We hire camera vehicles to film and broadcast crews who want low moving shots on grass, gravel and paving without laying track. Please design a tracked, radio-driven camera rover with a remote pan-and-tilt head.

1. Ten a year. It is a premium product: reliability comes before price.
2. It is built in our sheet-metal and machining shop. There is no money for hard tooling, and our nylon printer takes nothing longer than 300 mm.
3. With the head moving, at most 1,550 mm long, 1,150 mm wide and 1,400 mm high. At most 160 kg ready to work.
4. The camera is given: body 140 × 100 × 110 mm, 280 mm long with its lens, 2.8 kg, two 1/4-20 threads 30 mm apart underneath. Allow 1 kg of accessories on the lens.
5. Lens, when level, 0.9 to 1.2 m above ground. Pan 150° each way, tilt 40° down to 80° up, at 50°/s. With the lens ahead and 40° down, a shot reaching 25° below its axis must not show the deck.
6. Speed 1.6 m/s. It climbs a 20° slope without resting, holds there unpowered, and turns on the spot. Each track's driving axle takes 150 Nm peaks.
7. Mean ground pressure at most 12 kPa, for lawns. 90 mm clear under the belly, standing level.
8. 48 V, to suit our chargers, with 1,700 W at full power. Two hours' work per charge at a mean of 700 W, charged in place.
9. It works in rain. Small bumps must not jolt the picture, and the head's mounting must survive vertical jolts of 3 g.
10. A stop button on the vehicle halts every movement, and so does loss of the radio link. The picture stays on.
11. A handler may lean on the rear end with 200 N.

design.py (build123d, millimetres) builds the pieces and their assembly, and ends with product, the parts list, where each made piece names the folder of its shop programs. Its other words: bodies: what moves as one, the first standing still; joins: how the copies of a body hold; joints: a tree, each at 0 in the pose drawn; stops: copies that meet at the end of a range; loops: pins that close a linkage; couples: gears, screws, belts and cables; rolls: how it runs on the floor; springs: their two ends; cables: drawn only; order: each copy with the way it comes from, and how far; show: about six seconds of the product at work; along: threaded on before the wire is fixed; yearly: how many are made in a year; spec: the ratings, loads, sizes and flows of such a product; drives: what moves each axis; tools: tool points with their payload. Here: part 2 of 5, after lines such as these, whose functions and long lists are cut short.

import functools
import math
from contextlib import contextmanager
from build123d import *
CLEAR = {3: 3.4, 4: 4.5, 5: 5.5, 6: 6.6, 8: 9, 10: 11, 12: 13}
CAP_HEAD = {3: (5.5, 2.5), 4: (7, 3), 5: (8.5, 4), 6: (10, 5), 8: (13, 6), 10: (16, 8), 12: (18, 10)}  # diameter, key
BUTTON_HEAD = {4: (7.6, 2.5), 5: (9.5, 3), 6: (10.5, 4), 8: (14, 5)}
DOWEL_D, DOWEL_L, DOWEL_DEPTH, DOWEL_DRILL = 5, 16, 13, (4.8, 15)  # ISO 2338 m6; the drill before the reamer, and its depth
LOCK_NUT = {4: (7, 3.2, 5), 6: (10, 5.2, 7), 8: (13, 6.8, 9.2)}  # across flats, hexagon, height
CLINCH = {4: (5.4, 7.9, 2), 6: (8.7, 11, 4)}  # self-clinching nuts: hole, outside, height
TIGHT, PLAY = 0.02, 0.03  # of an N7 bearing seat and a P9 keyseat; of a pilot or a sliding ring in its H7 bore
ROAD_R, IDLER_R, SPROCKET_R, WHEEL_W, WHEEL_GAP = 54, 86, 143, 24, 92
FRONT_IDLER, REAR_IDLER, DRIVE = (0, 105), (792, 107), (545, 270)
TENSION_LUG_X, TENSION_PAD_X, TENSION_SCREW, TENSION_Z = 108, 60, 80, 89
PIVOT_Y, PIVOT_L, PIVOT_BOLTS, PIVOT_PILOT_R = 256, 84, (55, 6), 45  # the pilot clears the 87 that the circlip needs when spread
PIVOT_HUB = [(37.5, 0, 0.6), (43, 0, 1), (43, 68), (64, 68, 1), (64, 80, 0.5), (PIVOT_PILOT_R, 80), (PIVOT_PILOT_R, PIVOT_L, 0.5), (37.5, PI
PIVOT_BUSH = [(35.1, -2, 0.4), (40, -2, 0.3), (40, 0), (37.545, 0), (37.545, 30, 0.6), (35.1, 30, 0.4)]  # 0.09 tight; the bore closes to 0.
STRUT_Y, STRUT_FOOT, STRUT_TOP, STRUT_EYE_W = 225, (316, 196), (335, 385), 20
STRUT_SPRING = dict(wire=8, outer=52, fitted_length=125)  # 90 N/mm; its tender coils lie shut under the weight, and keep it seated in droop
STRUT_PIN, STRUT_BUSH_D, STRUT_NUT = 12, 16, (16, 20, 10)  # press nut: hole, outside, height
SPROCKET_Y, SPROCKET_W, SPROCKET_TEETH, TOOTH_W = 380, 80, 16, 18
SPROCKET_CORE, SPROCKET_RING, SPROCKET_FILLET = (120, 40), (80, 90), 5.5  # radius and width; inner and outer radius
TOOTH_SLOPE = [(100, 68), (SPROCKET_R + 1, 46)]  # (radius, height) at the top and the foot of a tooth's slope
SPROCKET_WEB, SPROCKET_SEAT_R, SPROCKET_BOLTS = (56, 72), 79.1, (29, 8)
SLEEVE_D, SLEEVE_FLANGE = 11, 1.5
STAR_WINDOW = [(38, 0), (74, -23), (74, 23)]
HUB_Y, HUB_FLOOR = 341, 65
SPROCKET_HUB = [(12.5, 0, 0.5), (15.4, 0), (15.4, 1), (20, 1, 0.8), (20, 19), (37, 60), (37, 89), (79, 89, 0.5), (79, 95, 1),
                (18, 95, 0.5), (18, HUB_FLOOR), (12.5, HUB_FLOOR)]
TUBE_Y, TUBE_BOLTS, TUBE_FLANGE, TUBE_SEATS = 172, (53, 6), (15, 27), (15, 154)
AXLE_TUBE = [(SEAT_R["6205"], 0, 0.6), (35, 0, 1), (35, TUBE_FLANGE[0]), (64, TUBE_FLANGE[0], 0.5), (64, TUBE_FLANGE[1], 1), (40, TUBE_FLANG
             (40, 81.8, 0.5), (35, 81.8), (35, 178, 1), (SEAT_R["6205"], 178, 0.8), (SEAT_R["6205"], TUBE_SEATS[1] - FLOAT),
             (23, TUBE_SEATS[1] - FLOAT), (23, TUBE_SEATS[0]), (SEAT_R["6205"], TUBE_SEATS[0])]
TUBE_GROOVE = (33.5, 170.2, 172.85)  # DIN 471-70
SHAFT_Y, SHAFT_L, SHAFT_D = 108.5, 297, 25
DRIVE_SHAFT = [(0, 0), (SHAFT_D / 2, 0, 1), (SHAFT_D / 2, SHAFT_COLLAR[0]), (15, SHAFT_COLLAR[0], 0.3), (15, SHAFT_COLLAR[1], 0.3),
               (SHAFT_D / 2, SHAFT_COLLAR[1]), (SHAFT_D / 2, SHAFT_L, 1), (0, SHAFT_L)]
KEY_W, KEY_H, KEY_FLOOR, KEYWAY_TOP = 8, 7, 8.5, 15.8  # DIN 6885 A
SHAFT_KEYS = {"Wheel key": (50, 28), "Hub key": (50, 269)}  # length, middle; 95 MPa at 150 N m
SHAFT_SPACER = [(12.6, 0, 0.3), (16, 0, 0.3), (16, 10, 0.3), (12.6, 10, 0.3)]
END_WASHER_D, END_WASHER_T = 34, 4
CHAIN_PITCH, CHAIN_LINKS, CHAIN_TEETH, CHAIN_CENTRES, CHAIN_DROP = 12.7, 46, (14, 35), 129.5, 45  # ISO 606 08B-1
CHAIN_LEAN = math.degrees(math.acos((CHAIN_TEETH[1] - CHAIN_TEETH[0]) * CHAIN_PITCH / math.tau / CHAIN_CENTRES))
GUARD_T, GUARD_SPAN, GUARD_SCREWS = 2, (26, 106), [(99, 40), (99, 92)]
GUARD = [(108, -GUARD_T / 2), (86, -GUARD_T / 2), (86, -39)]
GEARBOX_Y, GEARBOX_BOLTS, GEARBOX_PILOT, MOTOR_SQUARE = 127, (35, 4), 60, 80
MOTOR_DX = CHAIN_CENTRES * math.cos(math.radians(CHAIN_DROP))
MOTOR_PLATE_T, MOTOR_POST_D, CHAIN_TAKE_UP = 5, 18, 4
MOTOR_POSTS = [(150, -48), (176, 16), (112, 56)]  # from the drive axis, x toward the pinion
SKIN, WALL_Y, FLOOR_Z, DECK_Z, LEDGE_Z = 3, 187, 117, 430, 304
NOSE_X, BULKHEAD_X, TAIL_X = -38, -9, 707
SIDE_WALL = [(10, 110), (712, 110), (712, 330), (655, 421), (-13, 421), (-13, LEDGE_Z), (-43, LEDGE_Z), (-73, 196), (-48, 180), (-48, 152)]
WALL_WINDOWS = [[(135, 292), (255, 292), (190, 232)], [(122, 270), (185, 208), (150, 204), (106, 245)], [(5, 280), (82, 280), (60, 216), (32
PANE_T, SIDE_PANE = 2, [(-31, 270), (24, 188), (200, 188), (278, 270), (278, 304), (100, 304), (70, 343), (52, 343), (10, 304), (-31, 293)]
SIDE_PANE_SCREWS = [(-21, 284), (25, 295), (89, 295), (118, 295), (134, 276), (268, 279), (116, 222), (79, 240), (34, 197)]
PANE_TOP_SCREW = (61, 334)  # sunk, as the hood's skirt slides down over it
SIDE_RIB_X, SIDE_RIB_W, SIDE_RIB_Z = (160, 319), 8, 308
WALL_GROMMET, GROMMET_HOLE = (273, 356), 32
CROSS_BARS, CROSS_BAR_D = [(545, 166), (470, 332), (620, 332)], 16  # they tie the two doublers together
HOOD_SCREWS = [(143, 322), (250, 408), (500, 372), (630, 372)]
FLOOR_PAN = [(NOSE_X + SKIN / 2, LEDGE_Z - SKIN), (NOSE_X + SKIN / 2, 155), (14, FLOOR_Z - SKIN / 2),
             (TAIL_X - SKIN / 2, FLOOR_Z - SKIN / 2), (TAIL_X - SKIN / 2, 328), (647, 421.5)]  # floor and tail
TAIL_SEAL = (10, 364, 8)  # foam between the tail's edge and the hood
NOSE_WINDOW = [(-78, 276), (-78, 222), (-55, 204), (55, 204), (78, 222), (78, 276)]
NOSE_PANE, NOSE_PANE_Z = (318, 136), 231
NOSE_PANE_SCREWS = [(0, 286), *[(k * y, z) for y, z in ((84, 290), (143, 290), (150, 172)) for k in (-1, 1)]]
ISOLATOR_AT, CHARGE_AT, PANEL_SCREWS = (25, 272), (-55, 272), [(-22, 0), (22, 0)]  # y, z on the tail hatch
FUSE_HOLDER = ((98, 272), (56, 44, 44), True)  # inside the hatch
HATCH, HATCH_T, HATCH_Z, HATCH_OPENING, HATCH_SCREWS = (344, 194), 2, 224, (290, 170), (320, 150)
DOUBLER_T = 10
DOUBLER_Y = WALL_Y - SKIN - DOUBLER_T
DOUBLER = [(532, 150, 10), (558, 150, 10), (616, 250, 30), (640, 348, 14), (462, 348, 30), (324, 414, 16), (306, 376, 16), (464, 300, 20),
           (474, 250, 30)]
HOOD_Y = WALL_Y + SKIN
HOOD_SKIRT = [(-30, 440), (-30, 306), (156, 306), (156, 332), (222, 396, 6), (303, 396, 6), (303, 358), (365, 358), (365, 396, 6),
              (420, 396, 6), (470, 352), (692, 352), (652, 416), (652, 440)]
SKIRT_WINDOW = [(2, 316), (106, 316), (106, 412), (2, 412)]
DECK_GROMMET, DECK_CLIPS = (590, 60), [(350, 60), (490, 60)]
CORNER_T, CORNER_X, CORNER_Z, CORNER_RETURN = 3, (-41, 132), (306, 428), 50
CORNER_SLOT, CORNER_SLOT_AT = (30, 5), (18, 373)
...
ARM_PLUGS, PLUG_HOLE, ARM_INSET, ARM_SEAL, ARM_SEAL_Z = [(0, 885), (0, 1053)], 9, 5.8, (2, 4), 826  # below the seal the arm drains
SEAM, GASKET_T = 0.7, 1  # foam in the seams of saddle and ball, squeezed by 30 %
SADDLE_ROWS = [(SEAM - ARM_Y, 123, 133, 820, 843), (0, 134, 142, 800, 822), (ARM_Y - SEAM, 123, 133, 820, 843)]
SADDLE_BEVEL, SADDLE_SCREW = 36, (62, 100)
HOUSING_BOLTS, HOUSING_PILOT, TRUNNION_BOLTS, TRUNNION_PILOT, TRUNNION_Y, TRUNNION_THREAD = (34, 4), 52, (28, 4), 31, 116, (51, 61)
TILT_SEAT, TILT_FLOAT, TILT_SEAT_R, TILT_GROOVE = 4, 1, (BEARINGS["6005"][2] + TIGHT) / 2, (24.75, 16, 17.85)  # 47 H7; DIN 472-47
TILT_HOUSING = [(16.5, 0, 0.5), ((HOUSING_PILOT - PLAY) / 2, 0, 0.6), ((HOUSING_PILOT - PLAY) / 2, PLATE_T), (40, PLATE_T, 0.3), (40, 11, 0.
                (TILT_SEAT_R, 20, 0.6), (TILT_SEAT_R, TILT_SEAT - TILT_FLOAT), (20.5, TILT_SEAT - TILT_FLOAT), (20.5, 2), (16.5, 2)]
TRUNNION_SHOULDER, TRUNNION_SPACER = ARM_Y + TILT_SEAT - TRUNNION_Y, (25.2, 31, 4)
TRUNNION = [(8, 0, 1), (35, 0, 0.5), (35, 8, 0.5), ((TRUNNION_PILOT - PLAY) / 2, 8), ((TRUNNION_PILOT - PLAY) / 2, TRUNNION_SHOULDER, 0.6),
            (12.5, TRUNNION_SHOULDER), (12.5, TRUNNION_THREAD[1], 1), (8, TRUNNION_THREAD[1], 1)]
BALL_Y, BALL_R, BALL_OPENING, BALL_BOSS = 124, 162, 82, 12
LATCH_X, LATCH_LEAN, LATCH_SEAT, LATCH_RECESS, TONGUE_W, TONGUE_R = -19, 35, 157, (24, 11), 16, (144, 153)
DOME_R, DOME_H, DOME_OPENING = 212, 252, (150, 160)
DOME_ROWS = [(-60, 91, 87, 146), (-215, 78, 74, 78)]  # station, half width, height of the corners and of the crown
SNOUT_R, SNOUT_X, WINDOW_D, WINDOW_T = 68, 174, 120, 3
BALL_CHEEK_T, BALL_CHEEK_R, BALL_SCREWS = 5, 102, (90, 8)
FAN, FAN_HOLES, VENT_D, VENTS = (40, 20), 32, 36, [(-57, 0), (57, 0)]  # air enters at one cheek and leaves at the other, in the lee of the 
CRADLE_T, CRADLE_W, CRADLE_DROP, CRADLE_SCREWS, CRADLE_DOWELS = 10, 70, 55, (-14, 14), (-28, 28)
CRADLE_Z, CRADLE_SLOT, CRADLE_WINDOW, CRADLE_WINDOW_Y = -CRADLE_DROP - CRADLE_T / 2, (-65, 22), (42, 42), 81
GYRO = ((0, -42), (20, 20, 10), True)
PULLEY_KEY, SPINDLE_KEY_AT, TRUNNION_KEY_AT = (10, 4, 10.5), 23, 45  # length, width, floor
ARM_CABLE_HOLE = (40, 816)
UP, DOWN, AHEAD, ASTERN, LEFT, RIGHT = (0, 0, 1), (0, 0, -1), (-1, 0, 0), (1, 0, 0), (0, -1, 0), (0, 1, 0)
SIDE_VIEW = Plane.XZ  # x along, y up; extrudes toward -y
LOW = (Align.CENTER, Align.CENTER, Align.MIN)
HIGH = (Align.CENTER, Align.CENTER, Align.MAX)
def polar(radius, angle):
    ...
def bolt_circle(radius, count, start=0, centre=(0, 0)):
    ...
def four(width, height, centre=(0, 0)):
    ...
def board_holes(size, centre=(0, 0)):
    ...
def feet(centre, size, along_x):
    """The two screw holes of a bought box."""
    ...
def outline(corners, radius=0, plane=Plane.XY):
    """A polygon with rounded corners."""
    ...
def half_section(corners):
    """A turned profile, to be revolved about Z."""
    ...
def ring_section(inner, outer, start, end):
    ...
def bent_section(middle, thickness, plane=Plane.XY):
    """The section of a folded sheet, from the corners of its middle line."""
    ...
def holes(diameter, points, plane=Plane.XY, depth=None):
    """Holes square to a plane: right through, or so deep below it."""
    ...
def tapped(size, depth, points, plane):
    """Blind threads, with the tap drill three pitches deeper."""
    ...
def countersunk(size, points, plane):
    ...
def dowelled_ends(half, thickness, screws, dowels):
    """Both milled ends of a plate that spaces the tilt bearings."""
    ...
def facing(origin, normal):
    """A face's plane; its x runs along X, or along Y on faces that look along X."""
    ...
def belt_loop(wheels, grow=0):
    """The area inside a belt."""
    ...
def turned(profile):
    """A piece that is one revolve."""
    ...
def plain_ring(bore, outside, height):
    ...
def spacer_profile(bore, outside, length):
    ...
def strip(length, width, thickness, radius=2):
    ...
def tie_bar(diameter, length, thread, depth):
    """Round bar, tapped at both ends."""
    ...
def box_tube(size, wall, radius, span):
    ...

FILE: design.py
def make_pivot_hub():
    with BuildPart() as hub:
        revolve(half_section(PIVOT_HUB), Axis.Z)
        holes(8, bolt_circle(*PIVOT_BOLTS))
    return hub.part


def make_pivot_bush():
    return turned(PIVOT_BUSH)


def coil_spring(wire, outer, fitted_length, **_):
    return plain_ring(outer - 2 * wire, outer, fitted_length)


def make_strut_spring():
    return coil_spring(**STRUT_SPRING)


def make_strut_spacer():
    return turned(STRUT_SPACER)


# ================================================================ track drive
def sprocket_teeth(root):
    """The teeth, standing on a circle."""
    with BuildSketch() as teeth:
        Circle(root)
        with PolarLocations(SPROCKET_R - 30, SPROCKET_TEETH):
            RectangleRounded(59.6, TOOTH_W, 4)
        fillet([v for v in teeth.vertices() if abs(math.hypot(v.X, v.Y) - root) < 0.01], SPROCKET_FILLET)
    return teeth.sketch


def make_sprocket():
    (top_r, top_z), (foot_r, foot_z) = TOOTH_SLOPE
    with BuildPart() as slope:
        extrude(outline([(top_r, top_z), (foot_r, foot_z), (foot_r, top_z)], plane=SIDE_VIEW), TOOTH_W / 2 + 1, both=True)
    with BuildPart() as sprocket:
        extrude(sprocket_teeth(SPROCKET_RING[1]), top_z)
        with PolarLocations(0, SPROCKET_TEETH):
            add(slope.part, mode=Mode.SUBTRACT)
        extrude(sprocket_teeth(SPROCKET_CORE[0]), SPROCKET_CORE[1])
        Cylinder(SPROCKET_RING[1], SPROCKET_W, align=LOW)
        holes(2 * SPROCKET_RING[0], [(0, 0)], Plane.XY.offset(SPROCKET_W), SPROCKET_W - SPROCKET_WEB[1])
        holes(2 * SPROCKET_SEAT_R, [(0, 0)], Plane.YX, SPROCKET_WEB[0])
        with BuildSketch():
            window = outline(STAR_WINDOW, 3.5)
            with PolarLocations(0, SPROCKET_BOLTS[1], 180 / SPROCKET_BOLTS[1]):
                add(window)
        extrude(amount=SPROCKET_W, mode=Mode.SUBTRACT)
        holes(SLEEVE_D, bolt_circle(*SPROCKET_BOLTS))
    return sprocket.part


def keyway(length):
    Box(KEYWAY_TOP, KEY_W, length, align=(Align.MIN, Align.CENTER, Align.MIN), mode=Mode.SUBTRACT)


def make_sprocket_hub():
    with BuildPart() as hub:
        revolve(half_section(SPROCKET_HUB), Axis.Z)
        keyway(HUB_FLOOR)
        tapped(8, 22, bolt_circle(*SPROCKET_BOLTS), Plane.XY.offset(SPROCKET_Y + SPROCKET_WEB[0] - HUB_Y))
    return hub.part


def make_axle_tube():
    with BuildPart() as tube:
        revolve(half_section(AXLE_TUBE), Axis.Z)
        revolve(ring_section(TUBE_GROOVE[0], 40, *TUBE_GROOVE[1:]), Axis.Z, mode=Mode.SUBTRACT)
        holes(CLEAR[8], bolt_circle(*TUBE_BOLTS))
    return tube.part


def make_drive_shaft():
    with BuildPart() as shaft:
        revolve(half_section(DRIVE_SHAFT), Axis.Z)
        with BuildSketch(Plane.YZ.offset(KEY_FLOOR)):
            for length, z in SHAFT_KEYS.values():
                with Locations((0, z)):
                    SlotOverall(length, KEY_W - TIGHT, rotation=90)
        extrude(amount=KEY_H, mode=Mode.SUBTRACT)
        tapped(8, 19, [(0, 0)], Plane.XY.offset(SHAFT_L))
        tapped(8, 19, [(0, 0)], Plane.YX)
    return shaft.part


def make_shaft_spacer():
    return turned(SHAFT_SPACER)


def make_end_washer():
    return plain_ring(CLEAR[8], END_WASHER_D, END_WASHER_T)


def make_motor_plate():
    with BuildPart() as plate:
        extrude(belt_loop([*[(*p, 12) for p in MOTOR_POSTS], (CHAIN_CENTRES, 0, 45)]), MOTOR_PLATE_T)
        holes(GEARBOX_PILOT + 0.3, [(CHAIN_CENTRES, 0)])  # gearbox size 80: pilot 60, four M6 on 70
        holes(CLEAR[6], bolt_circle(*GEARBOX_BOLTS, centre=(CHAIN_CENTRES, 0)))
        holes(CLEAR[8], MOTOR_POSTS)
    return plate.part


def make_motor_post():
    return tie_bar(MOTOR_POST_D, WALL_Y - SKIN - GEARBOX_Y - MOTOR_PLATE_T, 8, 16)


def make_chain_guard():
    """An angle over the chain's upper run, screwed to the side wall."""
    with BuildPart() as guard:
        extrude(bent_section(GUARD, GUARD_T, SIDE_VIEW.offset(-GUARD_SPAN[1])), GUARD_SPAN[1] - GUARD_SPAN[0])
        holes(CLINCH[4][0], GUARD_SCREWS)
    return guard.part


# ================================================================ chassis
def motor_x(side):
    return DRIVE[0] + side * MOTOR_DX


def chain_frame(side):
    """In side view: on the drive axis, x toward that side's pinion."""
    return Pos(*DRIVE) * Rot(X=90 + 90 * side) * Rot(Z=CHAIN_DROP + 90 - 90 * side)


def side_wall(side):
    with BuildPart() as wall:
        extrude(outline(SIDE_WALL, 4), SKIN)
        for window in WALL_WINDOWS:
            extrude(outline(window, 6), SKIN, mode=Mode.SUBTRACT)
        holes(70.3, [DRIVE])
        holes(CLEAR[8], [*bolt_circle(*TUBE_BOLTS, centre=DRIVE), *CROSS_BARS, *BUMPER_BOLTS])
        holes(CLEAR[STRUT_PIN], [STRUT_TOP])
        holes(CLEAR[4], SIDE_PANE_SCREWS)
        countersunk(4, [(0, 0)], facing((*PANE_TOP_SCREW, SKIN * (side < 0)), (0, 0, -side)))
        holes(GROMMET_HOLE, [WALL_GROMMET])
        holes(CLINCH[6][0], HOOD_SCREWS)
        holes(CLEAR[4], GUARD_SCREWS, Plane(chain_frame(side) * Rot(Z=-CHAIN_LEAN)))
        with BuildSketch(Plane(chain_frame(side))):  # the motor slides here to tension the chain
            with Locations(*MOTOR_POSTS):
                SlotCenterToCenter(2 * CHAIN_TAKE_UP, CLEAR[8])
        extrude(amount=SKIN, both=True, mode=Mode.SUBTRACT)
    return wall.part


def make_left_wall():
    return side_wall(-1)


def make_right_wall():
    return side_wall(1)


def make_side_pane():
    """Smoked; shuts a wall's three windows from inside."""
    with BuildPart() as pane:
        extrude(outline(SIDE_PANE, 4), PANE_T)
        holes(CLEAR[5], [*SIDE_PANE_SCREWS, PANE_TOP_SCREW])
    return pane.part


def make_nose_pane():
    with BuildPart() as pane:
        with Locations((0, NOSE_PANE_Z)):
            add(strip(*NOSE_PANE, PANE_T))
        holes(CLEAR[5], NOSE_PANE_SCREWS)
    return pane.part


def make_side_rib():
    return strip(SIDE_RIB_X[1] - SIDE_RIB_X[0], SIDE_RIB_W, SKIN)


def deck_beam(name):
    """Carries the post plate from wall to wall"""
    with BuildPart() as beam:
        add(box_tube(*DECK_BEAM, (SKIN - WALL_Y, WALL_Y - SKIN)))
        holes(RIVET_NUT[0], [(k * DECK_BEAMS[name][1], 0) for k in (-1, 1)], Plane.XY.offset(DECK_BEAM[0] / 2), DECK_BEAM[1])
    return beam.part


def make_front_deck_beam():
    return deck_beam("Front deck beam")


def make_rear_deck_beam():
    return deck_beam("Rear deck beam")


def make_tail_seal():
    return strip(*TAIL_SEAL)


def make_floor_pan():
    with BuildPart() as pan:
        extrude(bent_section(FLOOR_PAN, SKIN, SIDE_VIEW), WALL_Y - SKIN, both=True)
        extrude(outline(NOSE_WINDOW, 8, Plane.YZ.offset(NOSE_X)), SKIN, mode=Mode.SUBTRACT)
        extrude(outline([(x, k * (TRAY_W / 2 + 3)) for k in (-1, 1) for x in BELLY_OPENING[::k]], 3), FLOOR_Z, mode=Mode.SUBTRACT)
        holes(CLINCH[6][0], BELLY_BOLTS + TRAY_BOLTS)
        holes(CLEAR[4], NOSE_PANE_SCREWS, Plane.YZ.offset(NOSE_X + SKIN), SKIN)
        tail = Plane.YZ.offset(TAIL_X)
        with BuildSketch(tail):
            with Locations((0, HATCH_Z)):
                RectangleRounded(*HATCH_OPENING, 12)
        extrude(amount=-SKIN, mode=Mode.SUBTRACT)
        holes(CLINCH[6][0], four(*HATCH_SCREWS, (0, HATCH_Z)), tail, SKIN)
    return pan.part


def make_tail_hatch():
    """Opens the drive bay: motors, chains, fuses and plugs."""
    with BuildPart() as hatch:
        with BuildSketch():
            with Locations((0, HATCH_Z)):
                RectangleRounded(*HATCH, 10)
        extrude(amount=HATCH_T)
        holes(CLEAR[6], four(*HATCH_SCREWS, (0, HATCH_Z)))
        holes(22.3, [ISOLATOR_AT, CHARGE_AT])
        holes(CLEAR[4], [(y + dy, z) for y, z in (ISOLATOR_AT, CHARGE_AT) for dy, _ in PANEL_SCREWS] + feet(*FUSE_HOLDER))
    return hatch.part


def make_belly_plate():
    """Carries the battery, and is let down with it on a jack; the tray stays in the tub."""
    with BuildPart() as plate:
        with BuildSketch(Plane.XY.offset(BELLY_Z)):
            with Locations(((sum(BELLY_X) - KEYHOLE_RUN) / 2, 0)):
                RectangleRounded(BELLY_X[1] - BELLY_X[0] + KEYHOLE_RUN, BELLY_W, 8)
        extrude(amount=-SKIN)
        with BuildSketch(Plane.XY.offset(BELLY_Z)):
            for points, width in ((BELLY_BOLTS, CLEAR[6]), (TRAY_BOLTS, KEYHOLE_D)):
                with Locations(*[(x - KEYHOLE_RUN / 2, y) for x, y in points]):
                    SlotCenterToCenter(KEYHOLE_RUN, width)
        extrude(amount=-SKIN, mode=Mode.SUBTRACT)
        holes(KEYHOLE_D, [(x - KEYHOLE_RUN, y) for x, y in BELLY_BOLTS])
        holes(CLEAR[6], four(*BATTERY_SCREWS, (BATTERY_X, 0)))
    return plate.part


def make_belly_seal():
    return strip(*BELLY_SEAL)

def stop_box_screws():
    return [(STOP_BOX_AT[0] + k * 38, STOP_BOX_AT[1]) for k in (-1, 1)]


def drive_camera_screws():
    return [(DRIVE_CAMERA_AT[0] - 5, DRIVE_CAMERA_AT[1] + k * 11) for k in (-1, 1)]


def make_bulkhead():
    middle = SKIN / 2
    with BuildPart() as bulkhead:
        extrude(bent_section([(NOSE_X - 4, LEDGE_Z - middle), (BULKHEAD_X + middle, LEDGE_Z - middle), (BULKHEAD_X + middle, DECK_Z - SKIN - 0.5)],
                             SKIN, SIDE_VIEW), WALL_Y - SKIN, both=True)
        holes(CLEAR[4], stop_box_screws(), Plane.YZ)
        holes(20.4, [STOP_BOX_AT], Plane.YZ)
        holes(CLEAR[4], drive_camera_screws())
    return bulkhead.part


def make_wall_doubler():
    with BuildPart() as doubler:
        extrude(outline(DOUBLER), DOUBLER_T)
        holes(70.3, [DRIVE])
        holes(8, bolt_circle(*TUBE_BOLTS, centre=DRIVE))
        holes(CLEAR[8], CROSS_BARS)
        holes(STRUT_NUT[0], [STRUT_TOP])
    return doubler.part


def make_cross_bar():
    return tie_bar(CROSS_BAR_D, 2 * DOUBLER_Y, 8, 19)


def make_hood():
    side, top = HOOD_Y - SKIN / 2, DECK_Z - SKIN / 2
    with BuildPart() as hood:
        extrude(bent_section([(-side, 300), (-side, top), (side, top), (side, 300)], SKIN, Plane.YZ), TAIL_X, both=True)
        extrude(outline(HOOD_SKIRT, 2, SIDE_VIEW), HOOD_Y, both=True, mode=Mode.INTERSECT)
        extrude(outline(SKIRT_WINDOW, 6, SIDE_VIEW), HOOD_Y, both=True, mode=Mode.SUBTRACT)
        holes(CLEAR[6], HOOD_SCREWS, SIDE_VIEW)
        holes(CLEAR[STRUT_PIN], [STRUT_TOP], SIDE_VIEW)
        holes(CLEAR[8], POST_PLATE_BOLTS)
        holes(CLEAR[5], [(x, k * RAIL_Y) for x in RAIL_SCREWS for k in (-1, 1)])
        holes(18, both_sides(ROD_AT))  # room for screw heads
        holes(GROMMET_HOLE, [DECK_GROMMET])
        holes(CLINCH[4][0], feet(*DECK_UNITS["Satellite antenna"]))
    return hood.part


def both_sides(point):
    return [(point[0], -point[1]), point]


def make_left_corner_panel():
    front, middle = CORNER_X[0] + CORNER_T / 2, -CORNER_T / 2
    with BuildPart() as panel:
        extrude(bent_section([(front, CORNER_RETURN), (front, middle), (CORNER_X[1], middle)], CORNER_T, Plane.XY.offset(CORNER_Z[0])), CORNER_Z[1] - CORNER_Z[0])
        for window in CORNER_WINDOWS:
            extrude(outline(window, 4, SIDE_VIEW), CORNER_T, mode=Mode.SUBTRACT)
        with BuildSketch(Plane.YZ.offset(CORNER_X[0])):
            with Locations(CORNER_SLOT_AT):
                SlotOverall(*CORNER_SLOT, rotation=90)
        extrude(amount=CORNER_T, mode=Mode.SUBTRACT)
    return panel.part


def make_right_corner_panel():
    with BuildPart() as panel:
        mirror(make_left_corner_panel(), Plane.XZ)
    return panel.part


def make_strut_bracket():
    """An upturned U about the strut's upper pin."""
    leg = (STRUT_BRACKET_GAP + SKIN) / 2
    foot, top = STRUT_BRACKET_Z[0] - STRUT_TOP[1], STRUT_BRACKET_Z[1] - STRUT_TOP[1] - SKIN / 2
    with BuildPart() as bracket:
        extrude(bent_section([(-leg, foot), (-leg, top), (leg, top), (leg, foot)], SKIN, Plane.YZ), STRUT_BRACKET_W / 2, both=True)
        holes(STRUT_PIN + 0.2, [(0, 0)], SIDE_VIEW)
    return bracket.part


def make_strut_gusset():
    """Two close the bracket to a box, so that its outer leg bears half of the pin's load."""
    half, (foot, top) = STRUT_BRACKET_GAP / 2 + SKIN, STRUT_BRACKET_Z
    with BuildPart() as gusset:
        extrude(outline([(-half, foot), (half, foot), (half, top, 2.5 * SKIN), (-half, top, 2.5 * SKIN)]), SKIN / 2, both=True)
    return gusset.part


def make_bumper():
    front, rear = BUMPER_X
    with BuildPart() as bumper:
        with BuildLine():
            FilletPolyline((rear, -BUMPER_Y), (front, -BUMPER_Y), (front, BUMPER_Y), (rear, BUMPER_Y), radius=BUMPER_R)
        with BuildSketch(facing((rear, -BUMPER_Y, 0), (-1, 0, 0))):
            Circle(BUMPER_D / 2)
            Circle(BUMPER_D / 2 - BUMPER_WALL, mode=Mode.SUBTRACT)
        sweep()
    return bumper.part


def make_bumper_bracket():
    """An angle from the side wall out to the bumper's end."""
    middle, reach = SKIN / 2, BUMPER_Y - WALL_Y
    with BuildPart() as bracket:
        extrude(bent_section([(middle, reach + 22), (middle, middle), (84, middle)], SKIN), BUMPER_BRACKET_H / 2, both=True)
        holes(CLEAR[8], [(x - BUMPER_X[1], 0) for x, _ in BUMPER_BOLTS], SIDE_VIEW)
        holes(7, [(reach, 0)], Plane.YZ)  # vents the tube
    return bracket.part


def make_bumper_gusset():
    """Stands in the bracket's corner"""
    with BuildPart() as gusset:
        extrude(outline([(8, 0), (76, 0), (76, 5), (5, 76), (0, 76), (0, 8)]), SKIN / 2, both=True)
    return gusset.part


def make_tow_eye():
    with BuildPart() as eye:
        extrude(outline([(-15, 0), (15, 0), (15, 33, 14), (-15, 33, 14)]), TOW_EYE_T)
        holes(18, [(0, 18)])
    return eye.part


def make_battery_pad():
    return strip(*PAD)


def tray_nuts():
    return [hole for unit in TRAY_UNITS.values() for hole in feet(*unit)] + four(*CONTROL_SCREWS, VEHICLE_BOARD_AT)


def make_battery_tray():
    """A hat that holds the battery down and carries the electrics."""
    sole, top = BELLY_Z + TRAY_T / 2, TRAY_Z - TRAY_T / 2
    front, rear = BATTERY_X - TRAY_HALF, BATTERY_X + TRAY_HALF + KEYHOLE_RUN
    with BuildPart() as tray:
        extrude(bent_section([(BELLY_X[0], sole), (front, sole), (front, top), (rear, top), (rear, sole), (BELLY_X[1], sole)], TRAY_T, SIDE_VIEW),
                TRAY_W / 2, both=True)
        with BuildSketch(Plane.YZ):
            with Locations((0, (sole + top) / 2)):
                RectangleRounded(TRAY_W - 90, 120, 15)
        extrude(amount=TAIL_X, mode=Mode.SUBTRACT)
        holes(CLEAR[6], BELLY_BOLTS + TRAY_BOLTS)
        holes(CLINCH[4][0], tray_nuts())
        holes(3, board_holes(VEHICLE_BOARD, VEHICLE_BOARD_AT))
    return tray.part


def control_outline(grow):
    with BuildSketch() as sketch:
        RectangleRounded(CONTROL_ROOM[0] + 2 * grow, CONTROL_ROOM[1] + 2 * grow, 3 + grow)
    return sketch.sketch


def make_control_cover():
    with BuildPart() as cover:
        add(strip(*CONTROL_FLANGE, radius=8))
        extrude(control_outline(CONTROL_WALL), CONTROL_TOP)
        extrude(control_outline(0), CONTROL_ROOM[2], mode=Mode.SUBTRACT)
        extrude(control_outline(CONTROL_GASKET[0] + 0.5), CONTROL_REBATE, mode=Mode.SUBTRACT)
        holes(CLEAR[4], four(*CONTROL_SCREWS))
        holes(PANEL_THREAD[0] + 0.4, [at for _, at in CONTROL_SOCKETS.values()])
    return cover.part


def make_control_gasket():
    with BuildPart() as gasket:
        extrude(control_outline(CONTROL_GASKET[0]), CONTROL_GASKET[1])
        extrude(control_outline(0), CONTROL_GASKET[1], mode=Mode.SUBTRACT)
    return gasket.part


def bare_board(size):
    with BuildPart() as board:
        Box(*size, BOARD_T, align=LOW)
        holes(3.2, board_holes(size))
    return board.part


def make_vehicle_board():
    return bare_board(VEHICLE_BOARD)


def make_head_board():
    return bare_board(HEAD_BOARD)


# ================================================================ rear frame, shelf and mast
def slot_profile():
    """A light frame profile: three slots, and one closed face toward -y."""
    face, lip = PROFILE / 2, PROFILE / 2 - SLOT_LIP
    half = [(face + 1, SLOT_W / 2), (lip, SLOT_W / 2), (lip, SLOT_ROOM / 2), (lip - 4, SLOT_ROOM / 2), (face - SLOT_DEPTH, 4)]
    slot = outline([*half, *[(x, -y) for x, y in half[::-1]]])
    with BuildSketch() as section:
        RectangleRounded(PROFILE, PROFILE, 2)
        with PolarLocations(0, 3, angular_range=270):
            add(slot, mode=Mode.SUBTRACT)
        with GridLocations(22.6, 22.6, 2, 2):
            RectangleRounded(5.4, 5.4, 1, mode=Mode.SUBTRACT)
        with Locations((0, -10.5)):
            RectangleRounded(SLOT_ROOM, 7, 1, mode=Mode.SUBTRACT)
        Circle(PROFILE_CORE / 2, mode=Mode.SUBTRACT)
    return section.sketch


def profile_bar(length):
    with BuildPart() as bar:
        extrude(slot_profile(), length)
    return bar.part


def make_rail():
    return profile_bar(RAIL_X[1] - RAIL_X[0])


def make_cross_member():
    return profile_bar(2 * HOOD_Y)


def make_mast():
    return profile_bar(MAST_TOP - DECK_Z - PROFILE)


def make_shelf():
    front, rear = SHELF_X
    half = [(front, SHELF_Y), (rear - 80, SHELF_Y), (rear, 110)]
    with BuildPart() as shelf:
        extrude(outline([*half, *[(x, -y) for x, y in half[::-1]]], 8), SHELF_T)
        holes(CLEAR[5], [*SHELF_SCREWS, *COVER_CORDS])
        holes(CLEAR[4], [hole for unit in SHELF_UNITS.values() for hole in feet(*unit)])
    return shelf.part


COVER_PLACE = Pos(COVER_AT[0], 0, COVER_AT[1]) * Rot(Y=COVER_SLOPE)


def cover_flank(t, hem, top, height, fold):
    """A point of the cloth's side, from below the hem (0) to the flat top (1), with its folds."""
    out, up = polar(1, 18 + 72 * t)
    foot = polar(1, 18)
    ripple = fold * math.sin(4 * math.pi * t) * (1 - t) ** 2
    return Vector(top + (hem - top) * out / foot[0] + ripple, (height + 18) * (up - foot[1]) / (1 - foot[1]) - 18)


def cover_body(grow, beyond=0):
    """The room under the cloth, grown by its thickness. The first two rows lie level on the cap plate."""
    slope = math.radians(COVER_SLOPE)
    sections = []
    for k, (x, hem, top, height, fold) in enumerate(COVER_ROWS):
        x += beyond * ((k == len(COVER_ROWS) - 1) - (k == 0))
        height = height or (POST_TOP + CAP_PLATE_T - COVER_AT[1] + x * math.sin(slope)) / math.cos(slope)
        rim = []
        for step in range(13):
            t = step / 12
            way = (cover_flank(t + 0.01, hem, top, height, fold) - cover_flank(t - 0.01, hem, top, height, fold)).normalized()
            rim.append(cover_flank(t, hem, top, height, fold) + Vector(way.Y, -way.X) * grow)
        with BuildSketch(Plane.YZ.offset(x)) as section:
            with BuildLine():
                flank = add(Edge.make_spline(rim, [(rim[1] - rim[0]), (-(rim[-1] - rim[-2]).length, 0)], parameters=list(range(13)), scale=False))
                mirror(flank.edges(), Plane.YZ)
                for end in (rim[0], rim[-1]):
                    Line(end, (-end.X, end.Y))
            make_face()
        sections.append(section.sketch)
    with BuildPart() as body:
        loft(sections, ruled=True)
    return body.part


def make_rain_cover():
    with BuildPart() as cover:
        add(cover_body(COVER_T))
        add(cover_body(0, beyond=0.1), mode=Mode.SUBTRACT)
        split(bisect_by=Plane.XY)
        holes(CLEAR[5], COVER_SCREWS, Plane(COVER_PLACE.inverse()))
    return cover.part


def make_antenna_holder():
    """A plate on the transmitter's rear side, with an arm for the long antenna."""
    with BuildPart() as holder:
        with BuildSketch(Plane.YZ):
            RectangleRounded(26, 72, 8)
        extrude(amount=HOLDER_T)
        with BuildSketch(Plane.XY.offset(-HOLDER_DROP)):
            with Locations((29, 0)):
                RectangleRounded(56, 24, 5)
        extrude(amount=HOLDER_ARM)
        holes(CLEAR[4], [(0, -24), (0, 24)], Plane.YZ)
        holes(10.4, [(ANTENNA_REACH, 0)])
    return holder.part


# ================================================================ head mount
def make_post_plate():
    with BuildPart() as plate:
        extrude(outline(POST_PLATE, 5), POST_PLATE_T)
        holes(CLEAR[8], [*POST_PLATE_BOLTS, *both_sides(ROD_AT)])
        countersunk(8, both_sides(POST_AT), facing((0, 0, 0), DOWN))
        holes(5, bolt_circle(*FOOT_BOLTS, 45, (CAN_X, 0)))
        holes(4, feet(*PLATE_UNITS["Inclination sensor"]))
    return plate.part


def post_profile():
    """A fluted square profile with a core to tap."""
    with BuildSketch() as section:
        RectangleRounded(POST, POST, 3)
        with PolarLocations(POST / 2, 4):
            with Locations((0, -9), (0, 0), (0, 9)):
                Rectangle(2, 3, mode=Mode.SUBTRACT)
        with BuildSketch(mode=Mode.SUBTRACT) as voids:
            Rectangle(POST - 7, POST - 7)
            Circle(7, mode=Mode.SUBTRACT)
            Rectangle(POST, 3, mode=Mode.SUBTRACT)
            Rectangle(3, POST, mode=Mode.SUBTRACT)
            fillet(voids.vertices(), 1)
        Circle(POST_CORE / 2, mode=Mode.SUBTRACT)
    return section.sketch


def make_post():
    with BuildPart() as post:
        extrude(post_profile(), POST_TOP - POST_Z)
        holes(8, [(0, 0)], Plane.XY.offset(POST_TOP - POST_Z), 20)
        holes(8, [(0, 0)], Plane.YX, 20)
    return post.part


def make_guide_rod():
    return tie_bar(ROD_D, POST_TOP - POST_Z, 8, 20)


def make_stop_sleeve():
    return turned(STOP_SLEEVE)


def make_cap_plate():
    with BuildPart() as plate:
        with BuildSketch():
            with Locations((sum(CAP_PLATE_X) / 2, 0)):
                RectangleRounded(CAP_PLATE_X[1] - CAP_PLATE_X[0], 2 * CAP_PLATE_Y, 16)
        extrude(amount=CAP_PLATE_T)
        countersunk(8, both_sides(POST_AT), Plane.XY.offset(CAP_PLATE_T))
        holes(CLEAR[8], both_sides(ROD_AT))  # each rod floats 0.5 at both ends, and takes its place from the arm
        holes(6, [STUB_ANTENNA_AT])
        holes(5, COVER_SCREWS)
    return plate.part


def make_spring_foot():
    with BuildPart() as foot:
        revolve(half_section(SPRING_FOOT), Axis.Z)
        holes(CLEAR[5], bolt_circle(*FOOT_BOLTS, 45))
    return foot.part


def make_spring_can():
    with BuildPart() as can:
        add(plain_ring(CAN_D - 2 * CAN_WALL, CAN_D, CAN_TOP - POST_Z - FOOT_FLANGE))
        holes(CAN_DRAIN[0], [(0, CAN_DRAIN[1])], Plane.YZ.offset(CAN_D / 2), 2 * CAN_WALL)
    return can.part


def make_lift_spring():
    return coil_spring(**LIFT_SPRING)


def make_plunger():
    with BuildPart() as plunger:
        revolve(half_section(PLUNGER), Axis.Z)
        tapped(5, 12, PLUNGER_SCREWS, Plane.XY.offset(PLUNGER_L))
    return plunger.part


def cheek_bolts():
    return [*ARM_SPACERS, (CAN_X - BRIDGE_BOLT, BRIDGE_Z), (CAN_X + BRIDGE_BOLT, BRIDGE_Z)]


def block_screws():
    return [hole for z in BLOCK_Z for hole in four(*BLOCK_HOLES, (ROD_AT[0], z))]


def make_arm_cheek():
    with BuildPart() as cheek:
        extrude(outline(CHEEK, 3), CHEEK_T)
        with BuildSketch():
            with Locations(*[(x, 622) for x in CHEEK_SLOTS]):
                SlotOverall(32, 9, rotation=90)
        extrude(amount=CHEEK_T, mode=Mode.SUBTRACT)
        holes(CLEAR[8], cheek_bolts())
        holes(CLEAR[5], block_screws())
        tapped(5, 15, [(-HANDLE_BAR_X, 0), (HANDLE_BAR_X, 0)], facing((PAN_X, ARM_TOP, CHEEK_T / 2), (0, 1, 0)))
    return cheek.part


def make_bearing_block():
    """Its sole lies on z = 0, and the rod runs along y."""
    with BuildPart() as block:
        Box(BLOCK, BLOCK_H, BLOCK, align=LOW)
        holes(BUSHING[1] - 2 * TIGHT, [(0, BLOCK / 2)], SIDE_VIEW)
        tapped(5, 7.5, four(*BLOCK_HOLES), facing((0, 0, 0), DOWN))
    return block.part


def make_arm_spacer():
    return tie_bar(ARM_SPACER_D, 2 * (CHEEK_Y - CHEEK_T), 8, 20)


def make_arm_bridge():
    half = CHEEK_Y - CHEEK_T
    with BuildPart() as bridge:
        Box(BRIDGE[0], 2 * half, BRIDGE[1])
        holes(CLEAR[5], PLUNGER_SCREWS)
        for side in (-1, 1):
            tapped(8, 20, [(-BRIDGE_BOLT, 0), (BRIDGE_BOLT, 0)], facing((0, side * half, 0), (0, side, 0)))
    return bridge.part


def make_handle_bar():
    with BuildPart() as bar:
        Box(HANDLE_BAR[0], HANDLE_BAR_L, HANDLE_BAR[1], align=LOW)
        holes(CLEAR[5], both_sides((0, CHEEK_Y - CHEEK_T / 2)))
        holes(CLEAR[6], [*both_sides((0, PILLAR_Y)), *both_sides((0, HANDLE_Y))])
    return bar.part


def make_handle():
    with BuildPart() as handle:
        with BuildSketch(Plane.YZ):
            Circle(HANDLE_D / 2)
            Circle(HANDLE_D / 2 - HANDLE_WALL, mode=Mode.SUBTRACT)
        extrude(amount=HANDLE_L / 2, both=True)
        holes(6, [(-HANDLE_BAR_X, 0), (HANDLE_BAR_X, 0)])
    return handle.part


def make_pillar():
    return plain_ring(6, PILLAR_D, PILLAR_H)


def make_isolator_ring():
    with BuildPart() as ring:
        revolve(ring_section(*RING_R, 0, RING_T), Axis.Z)
        holes(5, bolt_circle(*MOUNTS))
        holes(CLEAR[6], four(2 * HANDLE_BAR_X, 2 * PILLAR_Y))
    return ring.part


# ================================================================ head
PAN_MOTOR_AT, PAN_COUNTER_AT = polar(PAN_MOTOR_R, PAN_MOTOR_ANGLE), polar(PAN_CENTRES, PAN_COUNTER_ANGLE)
HOME_SENSOR = (polar(MAGNET_R, HOME_ANGLE), (12, 12, 14), True)
TILT_LUGS_AT = [(x, TILT_Z + y) for x, y in (polar(TILT_STOP_R, angle) for angle in TILT_STOP_LUGS)]
ARM_DOWELS = [(x, CROSSPIECE_Z + CROSSPIECE_T / 2) for x in CROSSPIECE_DOWELS]
ARM_ACCESS = [(x, TILT_Z + y) for x, y in (polar(BALL_SCREWS[0], angle) for angle in (202.5, 337.5))]  # tilting brings each screw of the rear half here
READ_HEAD = ((0, TILT_Z + 48.6), (16, 14, 24), True)


def belt_slots(motor, counter, output):
    """The stud is drawn away from the output pulley, and then the NEMA 23 motor from the stud."""
    first, second = [math.degrees(math.atan2(a[1] - b[1], a[0] - b[0])) for a, b in ((motor, counter), (counter, output))]
    with BuildSketch() as slots:
        with Locations(counter):
            SlotCenterToCenter(2 * BELT_TAKE_UP, CLEAR[5], rotation=second)
        with Locations(motor):
            SlotCenterToCenter(2 * BELT_TAKE_UP, STEPPER_PILOT + 0.3, rotation=first)
        with Locations(*four(STEPPER_HOLES, STEPPER_HOLES, motor)):
            SlotCenterToCenter(2 * BELT_TAKE_UP, CLEAR[4], rotation=first)
    return slots.sketch


def make_base_plate():
    with BuildPart() as plate:
        with BuildSketch():
            Circle(BASE_R)
            with PolarLocations(MOUNTS[0] - 8, MOUNTS[1]):
                SlotOverall(36, 20)
        extrude(amount=PLATE_T)
        holes(CLEAR[5], bolt_circle(*MOUNTS))
        holes(CLEAR[4], bolt_circle(*DRUM_BOLTS, 45))
        extrude(belt_slots(PAN_MOTOR_AT, PAN_COUNTER_AT, (0, 0)), PLATE_T, mode=Mode.SUBTRACT)
        holes(4, [*feet(*HOME_SENSOR), *bolt_circle(*SLIP_RING_BOLTS, SLIP_RING_ANGLE)])
        holes(SLIP_RING_HOLE, [(0, 0)])
        holes(BASE_GROMMET, [BASE_CABLE_HOLE])
    return plate.part


SOCKET_PLACE = Rot(Z=DRUM_SOCKET[0]) * Pos(DRUM_R, 0, DRUM_SOCKET[1]) * Rot(Y=90)
LID_SCREW_PLACES = [Rot(Z=angle) * Pos(DRUM_R + DRUM_LID_T, 0, DRUM_LID_Z) * Rot(Y=90) for angle in DRUM_LID_SCREWS]


def make_pan_drum():
    with BuildPart() as drum:
        revolve(half_section(PAN_DRUM), Axis.Z)
        tapped(4, 12, bolt_circle(*DRUM_BOLTS, -45), facing((0, 0, 0), (0, 0, -1)))
        holes(DRUM_SOCKET[2], [(0, 0)], Plane(SOCKET_PLACE), 12)
        tapped(4, 10, [polar(*PAN_STOP)], Plane.XY.offset(DRUM_H))
        with Locations(*[Rot(Z=angle) * Pos(X=DRUM_R) for angle in DRUM_WINDOWS]):
            Box(40, *DRUM_WINDOW, align=LOW, mode=Mode.SUBTRACT)
        for place in LID_SCREW_PLACES:
            holes(4, [(0, 0)], Plane(place), 12)
    return drum.part


def make_drum_lid():
    with BuildPart() as lid:
        revolve(Rot(Z=DRUM_LID_SPAN[0]) * ring_section(DRUM_R, DRUM_R + DRUM_LID_T, 0, DRUM_H - 0.5), Axis.Z, DRUM_LID_SPAN[1])
        for place in LID_SCREW_PLACES:
            holes(CLEAR[4], [(0, 0)], Plane(place).offset(1), 6)
    return lid.part


def make_pan_spacer():
    return turned(spacer_profile(*PAN_SPACER))


def make_nut_plate():
    """Takes the pan motor's screws, so that they are turned from below the base plate."""
    with BuildPart() as plate:
        add(strip(STEPPER + 2, STEPPER + 2, NUT_PLATE_T, 6))
        holes(STEPPER_PILOT + 6, [(0, 0)])
        holes(4, four(STEPPER_HOLES, STEPPER_HOLES))
    return plate.part


def spindle_notch():
    """Open at the nose's end; it stops short of the thread."""
    with BuildSketch(Plane.YZ) as notch:
        with Locations((0, SPINDLE_NOSE_Z)):
            SlotOverall(2 * SPINDLE_NOTCH[1], SPINDLE_NOTCH[0], rotation=90)
    return notch.sketch


def make_pan_spindle():
    with BuildPart() as spindle:
        revolve(half_section(PAN_SPINDLE), Axis.Z)
        holes(5, bolt_circle(*SPINDLE_BOLTS))
        extrude(pulley_keyseat(SPINDLE_KEY_AT), 4, mode=Mode.SUBTRACT)
        extrude(spindle_notch(), SPINDLE_NOSE_R + 1, mode=Mode.SUBTRACT)
    return spindle.part


def make_spindle_washer():
    return plain_ring(25.3, 47, PULLEY_BOSS)


def pulley_grooves(size):
    """The tooth gaps of the small (0) or the large (1) pulley."""
    with BuildSketch() as grooves:
        with PolarLocations(PULLEY_R[size] - GROOVE_DEPTH + 2.5, PULLEY_TEETH[size]):
            SlotOverall(5, 2 * GROOVE_R)
    return grooves.sketch


def make_counter_pulley():
    with BuildPart() as pulley:
        revolve(half_section(COUNTER_PULLEY), Axis.Z)
        extrude(pulley_grooves(1), PULLEY_W, mode=Mode.SUBTRACT)
        extrude(Pos(Z=PULLEY_W) * pulley_grooves(0), COUNTER_L, mode=Mode.SUBTRACT)
    return pulley.part


def make_output_pulley():
    with BuildPart() as pulley:
        revolve(half_section(OUTPUT_PULLEY), Axis.Z)
        extrude(pulley_grooves(1), PULLEY_W, mode=Mode.SUBTRACT)
        Box(PULLEY_KEYWAY_TOP, PULLEY_KEY[1], 2 * PULLEY_W, align=(Align.MIN, Align.CENTER, Align.MIN), mode=Mode.SUBTRACT)  # keyway
        holes(MAGNET_HOLE, [polar(MAGNET_R, HOME_ANGLE - PAN_POSE)])
    return pulley.part


def crosspiece_outline(half):
    with BuildSketch() as sketch:
        Rectangle(CROSSPIECE_W, 2 * half)
        with Locations((0, ARM_Y)):
            RectangleRounded(STEPPER + 7, 2 * STEPPER_L + 14, 6, mode=Mode.SUBTRACT)
        with Locations((0, HEAD_BOARD_Y)):
            RectangleRounded(60, 60, 10, mode=Mode.SUBTRACT)
        Circle(30.3 / 2, mode=Mode.SUBTRACT)
    return sketch.sketch

def make_crosspiece():
    with BuildPart() as crosspiece:
        extrude(crosspiece_outline(ARM_Y), CROSSPIECE_T)
        holes(7.97, [polar(*PAN_STOP)])  # reamed, for a dowel 8 m6
        holes(CLEAR[5], bolt_circle(*SPINDLE_BOLTS))
        holes(4, four(2 * SADDLE_SCREW[0], 2 * SADDLE_SCREW[1]))
        holes(3, board_holes(HEAD_BOARD, (0, HEAD_BOARD_Y)))
        dowelled_ends(ARM_Y, CROSSPIECE_T, CROSSPIECE_SCREWS, CROSSPIECE_DOWELS)
    return crosspiece.part


def arm_outline(inset, foot):
    """A yoke arm from the side: a round top on two long arcs."""
    rise, spread = TILT_Z - ARM_WIDEST_Z, ARM_HALF - ARM_TOP_R
    flank = ARM_TOP_R + (rise ** 2 + spread ** 2) / (2 * spread)
    centre, radius = (ARM_HALF - flank, ARM_WIDEST_Z), flank - inset
    low, high = math.asin((foot - ARM_WIDEST_Z) / radius), math.asin(rise / (flank - ARM_TOP_R))
    with BuildSketch() as sketch:
        with BuildLine():
            side = CenterArc(centre, radius, math.degrees(low), math.degrees(high - low))
            mirror(side, Plane.YZ)
            bottom, top = side @ 0, side @ 1
            ThreePointArc(top, (0, TILT_Z + ARM_TOP_R - inset), (-top.X, top.Y))
            Line((-bottom.X, bottom.Y), bottom)
        make_face()
    return sketch.sketch


def make_arm_plate():
    """Both arms share it."""
    motor = (0, TILT_Z - 2 * TILT_CENTRES)
    with BuildPart() as plate:
        with BuildSketch():
            add(arm_outline(ARM_INSET, YOKE_Z))
            add(outline([(-113, YOKE_Z), (113, YOKE_Z), (195, 1150), (-195, 1150)]), mode=Mode.INTERSECT)
        extrude(amount=PLATE_T)
        holes(HOUSING_PILOT, [(0, TILT_Z)])
        holes(DOWEL_D + TIGHT, ARM_DOWELS)
        holes(PLUG_HOLE, ARM_ACCESS)
        holes(5, [*bolt_circle(*HOUSING_BOLTS, 45, (0, TILT_Z)), *TILT_LUGS_AT])
        extrude(belt_slots(motor, (0, TILT_Z - TILT_CENTRES), (0, TILT_Z)), PLATE_T, mode=Mode.SUBTRACT)
        holes(CLEAR[5], [(x, CROSSPIECE_Z + CROSSPIECE_T / 2) for x in CROSSPIECE_SCREWS])
        holes(4, [*ARM_SCREWS, *feet(*READ_HEAD)])
        holes(BASE_GROMMET, [ARM_CABLE_HOLE])
    return plate.part


def make_arm_seal():
    """Sponge tape on the plate's edge, inside the cover's rim."""
    with BuildPart() as seal:
        with BuildSketch():
            add(arm_outline(ARM_INSET - ARM_SEAL[0], ARM_SEAL_Z))
            add(arm_outline(ARM_INSET, YOKE_Z), mode=Mode.SUBTRACT)
        extrude(amount=ARM_SEAL[1])
    return seal.part


@functools.cache
def arm_body(wall=0):
    """A yoke arm's body, reaching past its rim and its foot; with a wall, the room inside."""
    foot, top, knee = YOKE_Z - 20, TILT_Z + 2 * ARM_TOP_R, ARM_KNEE_R - wall
    with BuildPart() as body:
        extrude(arm_outline(wall, foot), ARM_EDGE_R, both=True)
        with BuildSketch(Plane.YZ):
            with BuildLine():
                bend = CenterArc((ARM_KNEE_Z, ARM_T - ARM_KNEE_R), knee, 90, 30)
                Polyline(bend @ 1, ((bend @ 1).X, -ARM_EDGE_R), (top, -ARM_EDGE_R), (top, ARM_T - wall), bend @ 0)
            make_face()
        extrude(amount=2 * ARM_HALF, both=True, mode=Mode.INTERSECT)
        fillet([e for e in body.edges() if min((e @ 0).Z, (e @ 1).Z) > 0 and (abs((e @ 0.5).X) > 1 or (e @ 0.5).Y > TILT_Z)], ARM_EDGE_R - wall)
    return body.part


def make_arm_cover():
    with BuildPart() as cover:
        add(arm_body())
        add(arm_body(SHELL_T), mode=Mode.SUBTRACT)
        split(bisect_by=Plane.XY)
        split(bisect_by=facing((0, YOKE_Z, 0), (0, 1, 0)))
        holes(CLEAR[4], ARM_SCREWS)
        holes(PLUG_HOLE, ARM_PLUGS)
    return cover.part


def saddle_corners(row, wall):
    """From the foot over the lip to the floor."""
    _, foot, lip, lip_z, floor_z = row
    return [(foot - wall, YOKE_Z - 2 * bool(wall)), (lip - wall, lip_z - wall / 2, 6 - wall), (lip - SADDLE_BEVEL - wall / 3, floor_z - wall, 20 - wall)]


def saddle_body(wall=0):
    """Half of the yoke's dished middle; with a wall, the room inside."""
    past, sections = 2 * bool(wall), []
    for row in SADDLE_ROWS:
        corners = saddle_corners(row, wall)
        corners = [(SEAM / 2 - past, corners[0][1]), *corners, (SEAM / 2 - past, corners[-1][1])]
        sections.append(outline(corners, plane=SIDE_VIEW.offset(row[0] * (1 + past / 200))))
    with BuildPart() as body:
        loft(sections)
    return body.part


def make_saddle_gasket():
    """Between the two saddle covers."""
    upper, lower = ([(row[0], row[4] - drop) for row in SADDLE_ROWS] for drop in (0, SHELL_T))
    with BuildPart() as gasket:
        with BuildSketch():
            with BuildLine():
                ThreePointArc(*lower)
                Line(lower[-1], upper[-1])
                ThreePointArc(*upper[::-1])
                Line(upper[0], lower[0])
            make_face()
        extrude(amount=GASKET_T)
    return gasket.part


def make_saddle_end_gasket():
    """Between the saddle covers and an arm plate."""
    with BuildPart() as gasket:
        for wall, mode in ((0, Mode.ADD), (SHELL_T, Mode.SUBTRACT)):
            half = saddle_corners(SADDLE_ROWS[0], wall)
            extrude(outline([*half, *[(-x, *rest) for x, *rest in half[::-1]]]), GASKET_T, mode=mode)
        split(bisect_by=facing((0, SADDLE_ROWS[0][3] + SHELL_T, 0), RIGHT))
    return gasket.part


def make_saddle_cover():
    seat = Plane.XY.offset(CROSSPIECE_Z + CROSSPIECE_T)
    with BuildPart() as bosses:
        with BuildSketch(seat):
            with Locations(*both_sides(SADDLE_SCREW)):
                Circle(7.5)
        extrude(amount=80)
        add(saddle_body(SHELL_T / 2), mode=Mode.INTERSECT)
    with BuildPart() as cover:
        add(saddle_body())
        add(saddle_body(SHELL_T), mode=Mode.SUBTRACT)
        add(bosses.part)
        holes(CLEAR[4], both_sides(SADDLE_SCREW))
        holes(9, both_sides(SADDLE_SCREW), seat.offset(130), 100)
    return cover.part


def ball_body(wall=0):
    """A sphere with flat sides; with a wall, the room inside."""
    with BuildPart() as body:
        Sphere(BALL_R - wall, rotation=(90, 0, -90))
        Box(3 * BALL_R, 2 * (BALL_Y - wall), 3 * BALL_R, mode=Mode.INTERSECT)
    return body.part


def snout(wall=0):
    front = SNOUT_X - 2.5 * wall
    return outline([(100, 0), (front, 0), (front, wall / 3 - SNOUT_R), (100, wall - SNOUT_R - 24)], plane=SIDE_VIEW)


def ball_screws():
    return bolt_circle(*BALL_SCREWS, 180 / BALL_SCREWS[1])


def ball_quarter(way):
    """Two quarters are bonded into a half, which the printer cannot take whole"""
    with BuildPart() as shell:
        for wall, mode in ((0, Mode.ADD), (SHELL_T, Mode.SUBTRACT)):
            add(ball_body(wall), mode=mode)
            if way > 0:
                revolve(snout(wall), Axis.X, mode=mode)
        split(bisect_by=facing((SEAM / 2 * way, 0, 0), (way, 0, 0)))
        split(bisect_by=Plane.XY)
        holes(2 * BALL_OPENING, [(0, 0)], SIDE_VIEW)
    return shell.part


LATCHES = [Rot(X=k * LATCH_LEAN) for k in (-1, 1)]


def make_rear_shell():
    screws = [(x, z) for x, z in ball_screws() if x < 0 < z]
    with BuildPart() as pads:
        with Locations(*[latch * Pos(LATCH_X, 0, TONGUE_R[1]) for latch in LATCHES]):
            Box(LATCH_RECESS[1] + 8, LATCH_RECESS[0] + 6, 10, align=LOW)
        add(ball_body(SHELL_T / 2), mode=Mode.INTERSECT)
    with BuildPart() as shell:
        add(ball_quarter(-1))
        for face in (SIDE_VIEW.offset(BALL_Y), SIDE_VIEW.offset(BALL_BOSS - BALL_Y)):
            with BuildSketch(face):
                with Locations(*screws):
                    Circle(5)
            extrude(amount=-BALL_BOSS)
            holes(3.3, screws, face, BALL_BOSS)
        add(pads.part)
        for seat in (Plane(latch * Pos(LATCH_X, 0, LATCH_SEAT)) for latch in LATCHES):
            with BuildSketch(seat):
                SlotOverall(*LATCH_RECESS, rotation=90)
            extrude(amount=10, mode=Mode.SUBTRACT)
            holes(CLEAR[4], [(0, 0)], seat, 10)
        with BuildSketch(Plane.YZ):  # the camera's plugs reach into the dome
            RectangleRounded(*DOME_OPENING, 30)
        extrude(amount=-DOME_R, mode=Mode.SUBTRACT)
    return shell.part


def make_front_shell():
    with BuildPart() as shell:
        add(ball_quarter(1))
        holes(WINDOW_D + 2, [(0, 0)], Plane.YZ.offset(SNOUT_X), WINDOW_T)
        holes(WINDOW_D - 14, [(0, 0)], Plane.YZ)
        (low, high), tip, root = TONGUE_R, LATCH_X - 6.5, BALL_R - SHELL_T + 0.5
        tongue = outline([(tip, low), (8, low), (20, root), (SEAM, root), (SEAM, high), (tip + 2, high), (tip, high - 1)], plane=SIDE_VIEW)
        for latch in LATCHES:
            extrude(latch * tongue, TONGUE_W / 2, both=True)
            holes(5, [(LATCH_X, 0)], Plane(latch).offset(high), high - low)
    return shell.part


def make_seam_gasket():
    with BuildPart() as gasket:
        with BuildSketch():
            for wall, mode in ((0, Mode.ADD), (SHELL_T, Mode.SUBTRACT)):
                with BuildSketch(mode=mode):
                    Circle(BALL_R - wall)
                    Rectangle(2 * (BALL_Y - wall), 3 * BALL_R, mode=Mode.INTERSECT)
            split(bisect_by=facing((0, BALL_OPENING, 0), RIGHT))
        extrude(amount=GASKET_T)
    return gasket.part


def dome_body(wall=0):
    """Flat flanks, an arched top and bottom, and a spherical face; with a wall, the room inside."""
    with BuildPart() as body:
        for x, *sizes in DOME_ROWS:
            half, corner, crown = (size - wall for size in sizes)
            with BuildSketch(Plane.YZ.offset(x)):
                with BuildLine():
                    for k in (-1, 1):
                        ThreePointArc((k * half, k * corner), (0, k * crown), (-k * half, k * corner))
                        Line((-k * half, k * corner), (-k * half, -k * corner))
                make_face()
        loft(ruled=True)
        Sphere(DOME_R - wall, mode=Mode.INTERSECT)
    return body.part


def make_dome():
    with BuildPart() as dome:
        add(dome_body())
        add(dome_body(SHELL_T), mode=Mode.SUBTRACT)
        add(ball_body(), mode=Mode.SUBTRACT)
        Box(3 * DOME_R, 3 * DOME_R, DOME_H, mode=Mode.INTERSECT)  # blunts the rim's two tips
    return dome.part


def fan_screws():
    return [hole for vent in VENTS for hole in four(FAN_HOLES, FAN_HOLES, vent)[::3]]


def make_ball_cheek():
    with BuildPart() as cheek:
        revolve(ring_section(TRUNNION_PILOT / 2, BALL_CHEEK_R, 0, BALL_CHEEK_T), Axis.Z)
        holes(CLEAR[4], ball_screws())
        holes(5, [polar(TILT_STOP_R, TILT_STOP_PIN)])
        holes(CLEAR[5], bolt_circle(*TRUNNION_BOLTS, 45))
        holes(DOWEL_D + TIGHT, [(x, CRADLE_Z) for x in CRADLE_DOWELS])
        countersunk(5, [(x, CRADLE_Z) for x in CRADLE_SCREWS], Plane.XY.offset(BALL_CHEEK_T))
        holes(VENT_D, VENTS)
        holes(3, fan_screws())
    return cheek.part


def cradle_outline(half):
    """A bridge between the cheeks. The camera slides back 50 in its slot, to balance what is put on the lens."""
    with BuildSketch() as sketch:
        Rectangle(CRADLE_W, 2 * half)
        with Locations((CRADLE_SLOT[0] / 2, 0)):
            RectangleRounded(30 - CRADLE_SLOT[0], 50, 10)
        with Locations((sum(CRADLE_SLOT) / 2, 0)):
            SlotCenterToCenter(CRADLE_SLOT[1] - CRADLE_SLOT[0], 7.5, mode=Mode.SUBTRACT)
        with Locations(*both_sides((0, CRADLE_WINDOW_Y))):
            RectangleRounded(*CRADLE_WINDOW, 8, mode=Mode.SUBTRACT)
    return sketch.sketch


def make_cradle():
    with BuildPart() as cradle:
        extrude(cradle_outline(BALL_Y), CRADLE_T)
        dowelled_ends(BALL_Y, CRADLE_T, CRADLE_SCREWS, CRADLE_DOWELS)
        holes(4, feet(*GYRO))
    return cradle.part


def pulley_keyseat(z):
    """DIN 6885 A 4 x 4, under the middle of an output pulley."""
    with BuildSketch(Plane.YZ.offset(PULLEY_KEY[2])) as seat:
        with Locations((0, z)):
            SlotOverall(PULLEY_KEY[0], PULLEY_KEY[1] - TIGHT, rotation=90)
    return seat.sketch


def make_trunnion():
    with BuildPart() as trunnion:
        revolve(half_section(TRUNNION), Axis.Z)
        holes(5, bolt_circle(*TRUNNION_BOLTS, 45))
        extrude(pulley_keyseat(TRUNNION_KEY_AT), 4, mode=Mode.SUBTRACT)
    return trunnion.part


def make_trunnion_spacer():
    return turned(spacer_profile(*TRUNNION_SPACER))


def make_tilt_housing():
    with BuildPart() as housing:
        revolve(half_section(TILT_HOUSING), Axis.Z)
        revolve(ring_section(20, *TILT_GROOVE), Axis.Z, mode=Mode.SUBTRACT)
        holes(CLEAR[5], bolt_circle(*HOUSING_BOLTS, 45))
    return housing.part


def make_belt_guide():
    """Keeps the second belt on the small pulley."""
    return plain_ring(CLEAR[5], 30, 1)


def make_counter_stud():
    return turned(COUNTER_STUD)


# ================================================================ bought parts
def hexagon(across_flats, z=0):
    with BuildSketch(Plane.XY.offset(z)) as sketch:
        RegularPolygon(across_flats / 2, 6, major_radius=False)
    return sketch.sketch


def socket_screw(size, length, head, key):
    """The head is a list of corners from under its rim to its crown."""
    crown = head[-1][1]
    with BuildPart() as screw:
        revolve(half_section([(0, -length), (size / 2, -length, 0.4), (size / 2, 0), *head, (0, crown)]), Axis.Z)
        extrude(hexagon(key, crown), -0.55 * crown, mode=Mode.SUBTRACT)
    return screw.part


def make_cap_screw(size, length):
    head, key = CAP_HEAD[size]
    return socket_screw(size, length, [(head / 2, 0), (head / 2, size, size / 12)], key)


def make_button_screw(size, length):
    head, key = BUTTON_HEAD[size]
    return socket_screw(size, length, [(head / 2, 0), (head / 2, 0.1 * size), (0.4 * head, 0.35 * size), (0.62 * key, 0.55 * size)], key)


def make_flange_screw(size, length):
    rim, key = 1.11 * size, BUTTON_HEAD[size][1]
    return socket_screw(size, length, [(rim, 0), (rim, 0.18 * size), (0.8 * size, 0.2 * size), (0.62 * key, 0.55 * size)], key)


def make_tapping_screw(size, length):
    return socket_screw(size, length, [(4, 0), (4, 2), (2.6, 3.4)], 3)


def make_countersunk_screw(size, length):
    with BuildPart() as screw:
        revolve(half_section([(0, -length), (size / 2, -length, 0.4), (size / 2, -0.62 * size), (1.12 * size, 0), (0, 0)]), Axis.Z)
        extrude(hexagon(BUTTON_HEAD[size][1]), -0.4 * size, mode=Mode.SUBTRACT)
    return screw.part


def make_tension_screw():
    return make_cap_screw(12, TENSION_SCREW)


def hex_nut(size, across_flats, height, overall):
    with BuildPart() as nut:
        extrude(hexagon(across_flats), height)
        Cylinder(0.44 * across_flats, overall, align=LOW)
        holes(size, [(0, 0)])
    return nut.part


def make_lock_nut(size):
    return hex_nut(size, *LOCK_NUT[size])


def make_square_nut():
    with BuildPart() as nut:
        Box(7, 7, 3.2, align=LOW)
        holes(4, [(0, 0)])
    return nut.part


def make_jam_nut():
    return hex_nut(12, 18, 6, 6)


def hex_spacer(size, across_flats, length, stud):
    with BuildPart() as spacer:
        extrude(hexagon(across_flats), length)
        Cylinder(size / 2, stud, align=HIGH)
        holes(size, [(0, 0)], Plane.XY.offset(length), min(10, length - 0.8))
    return spacer.part
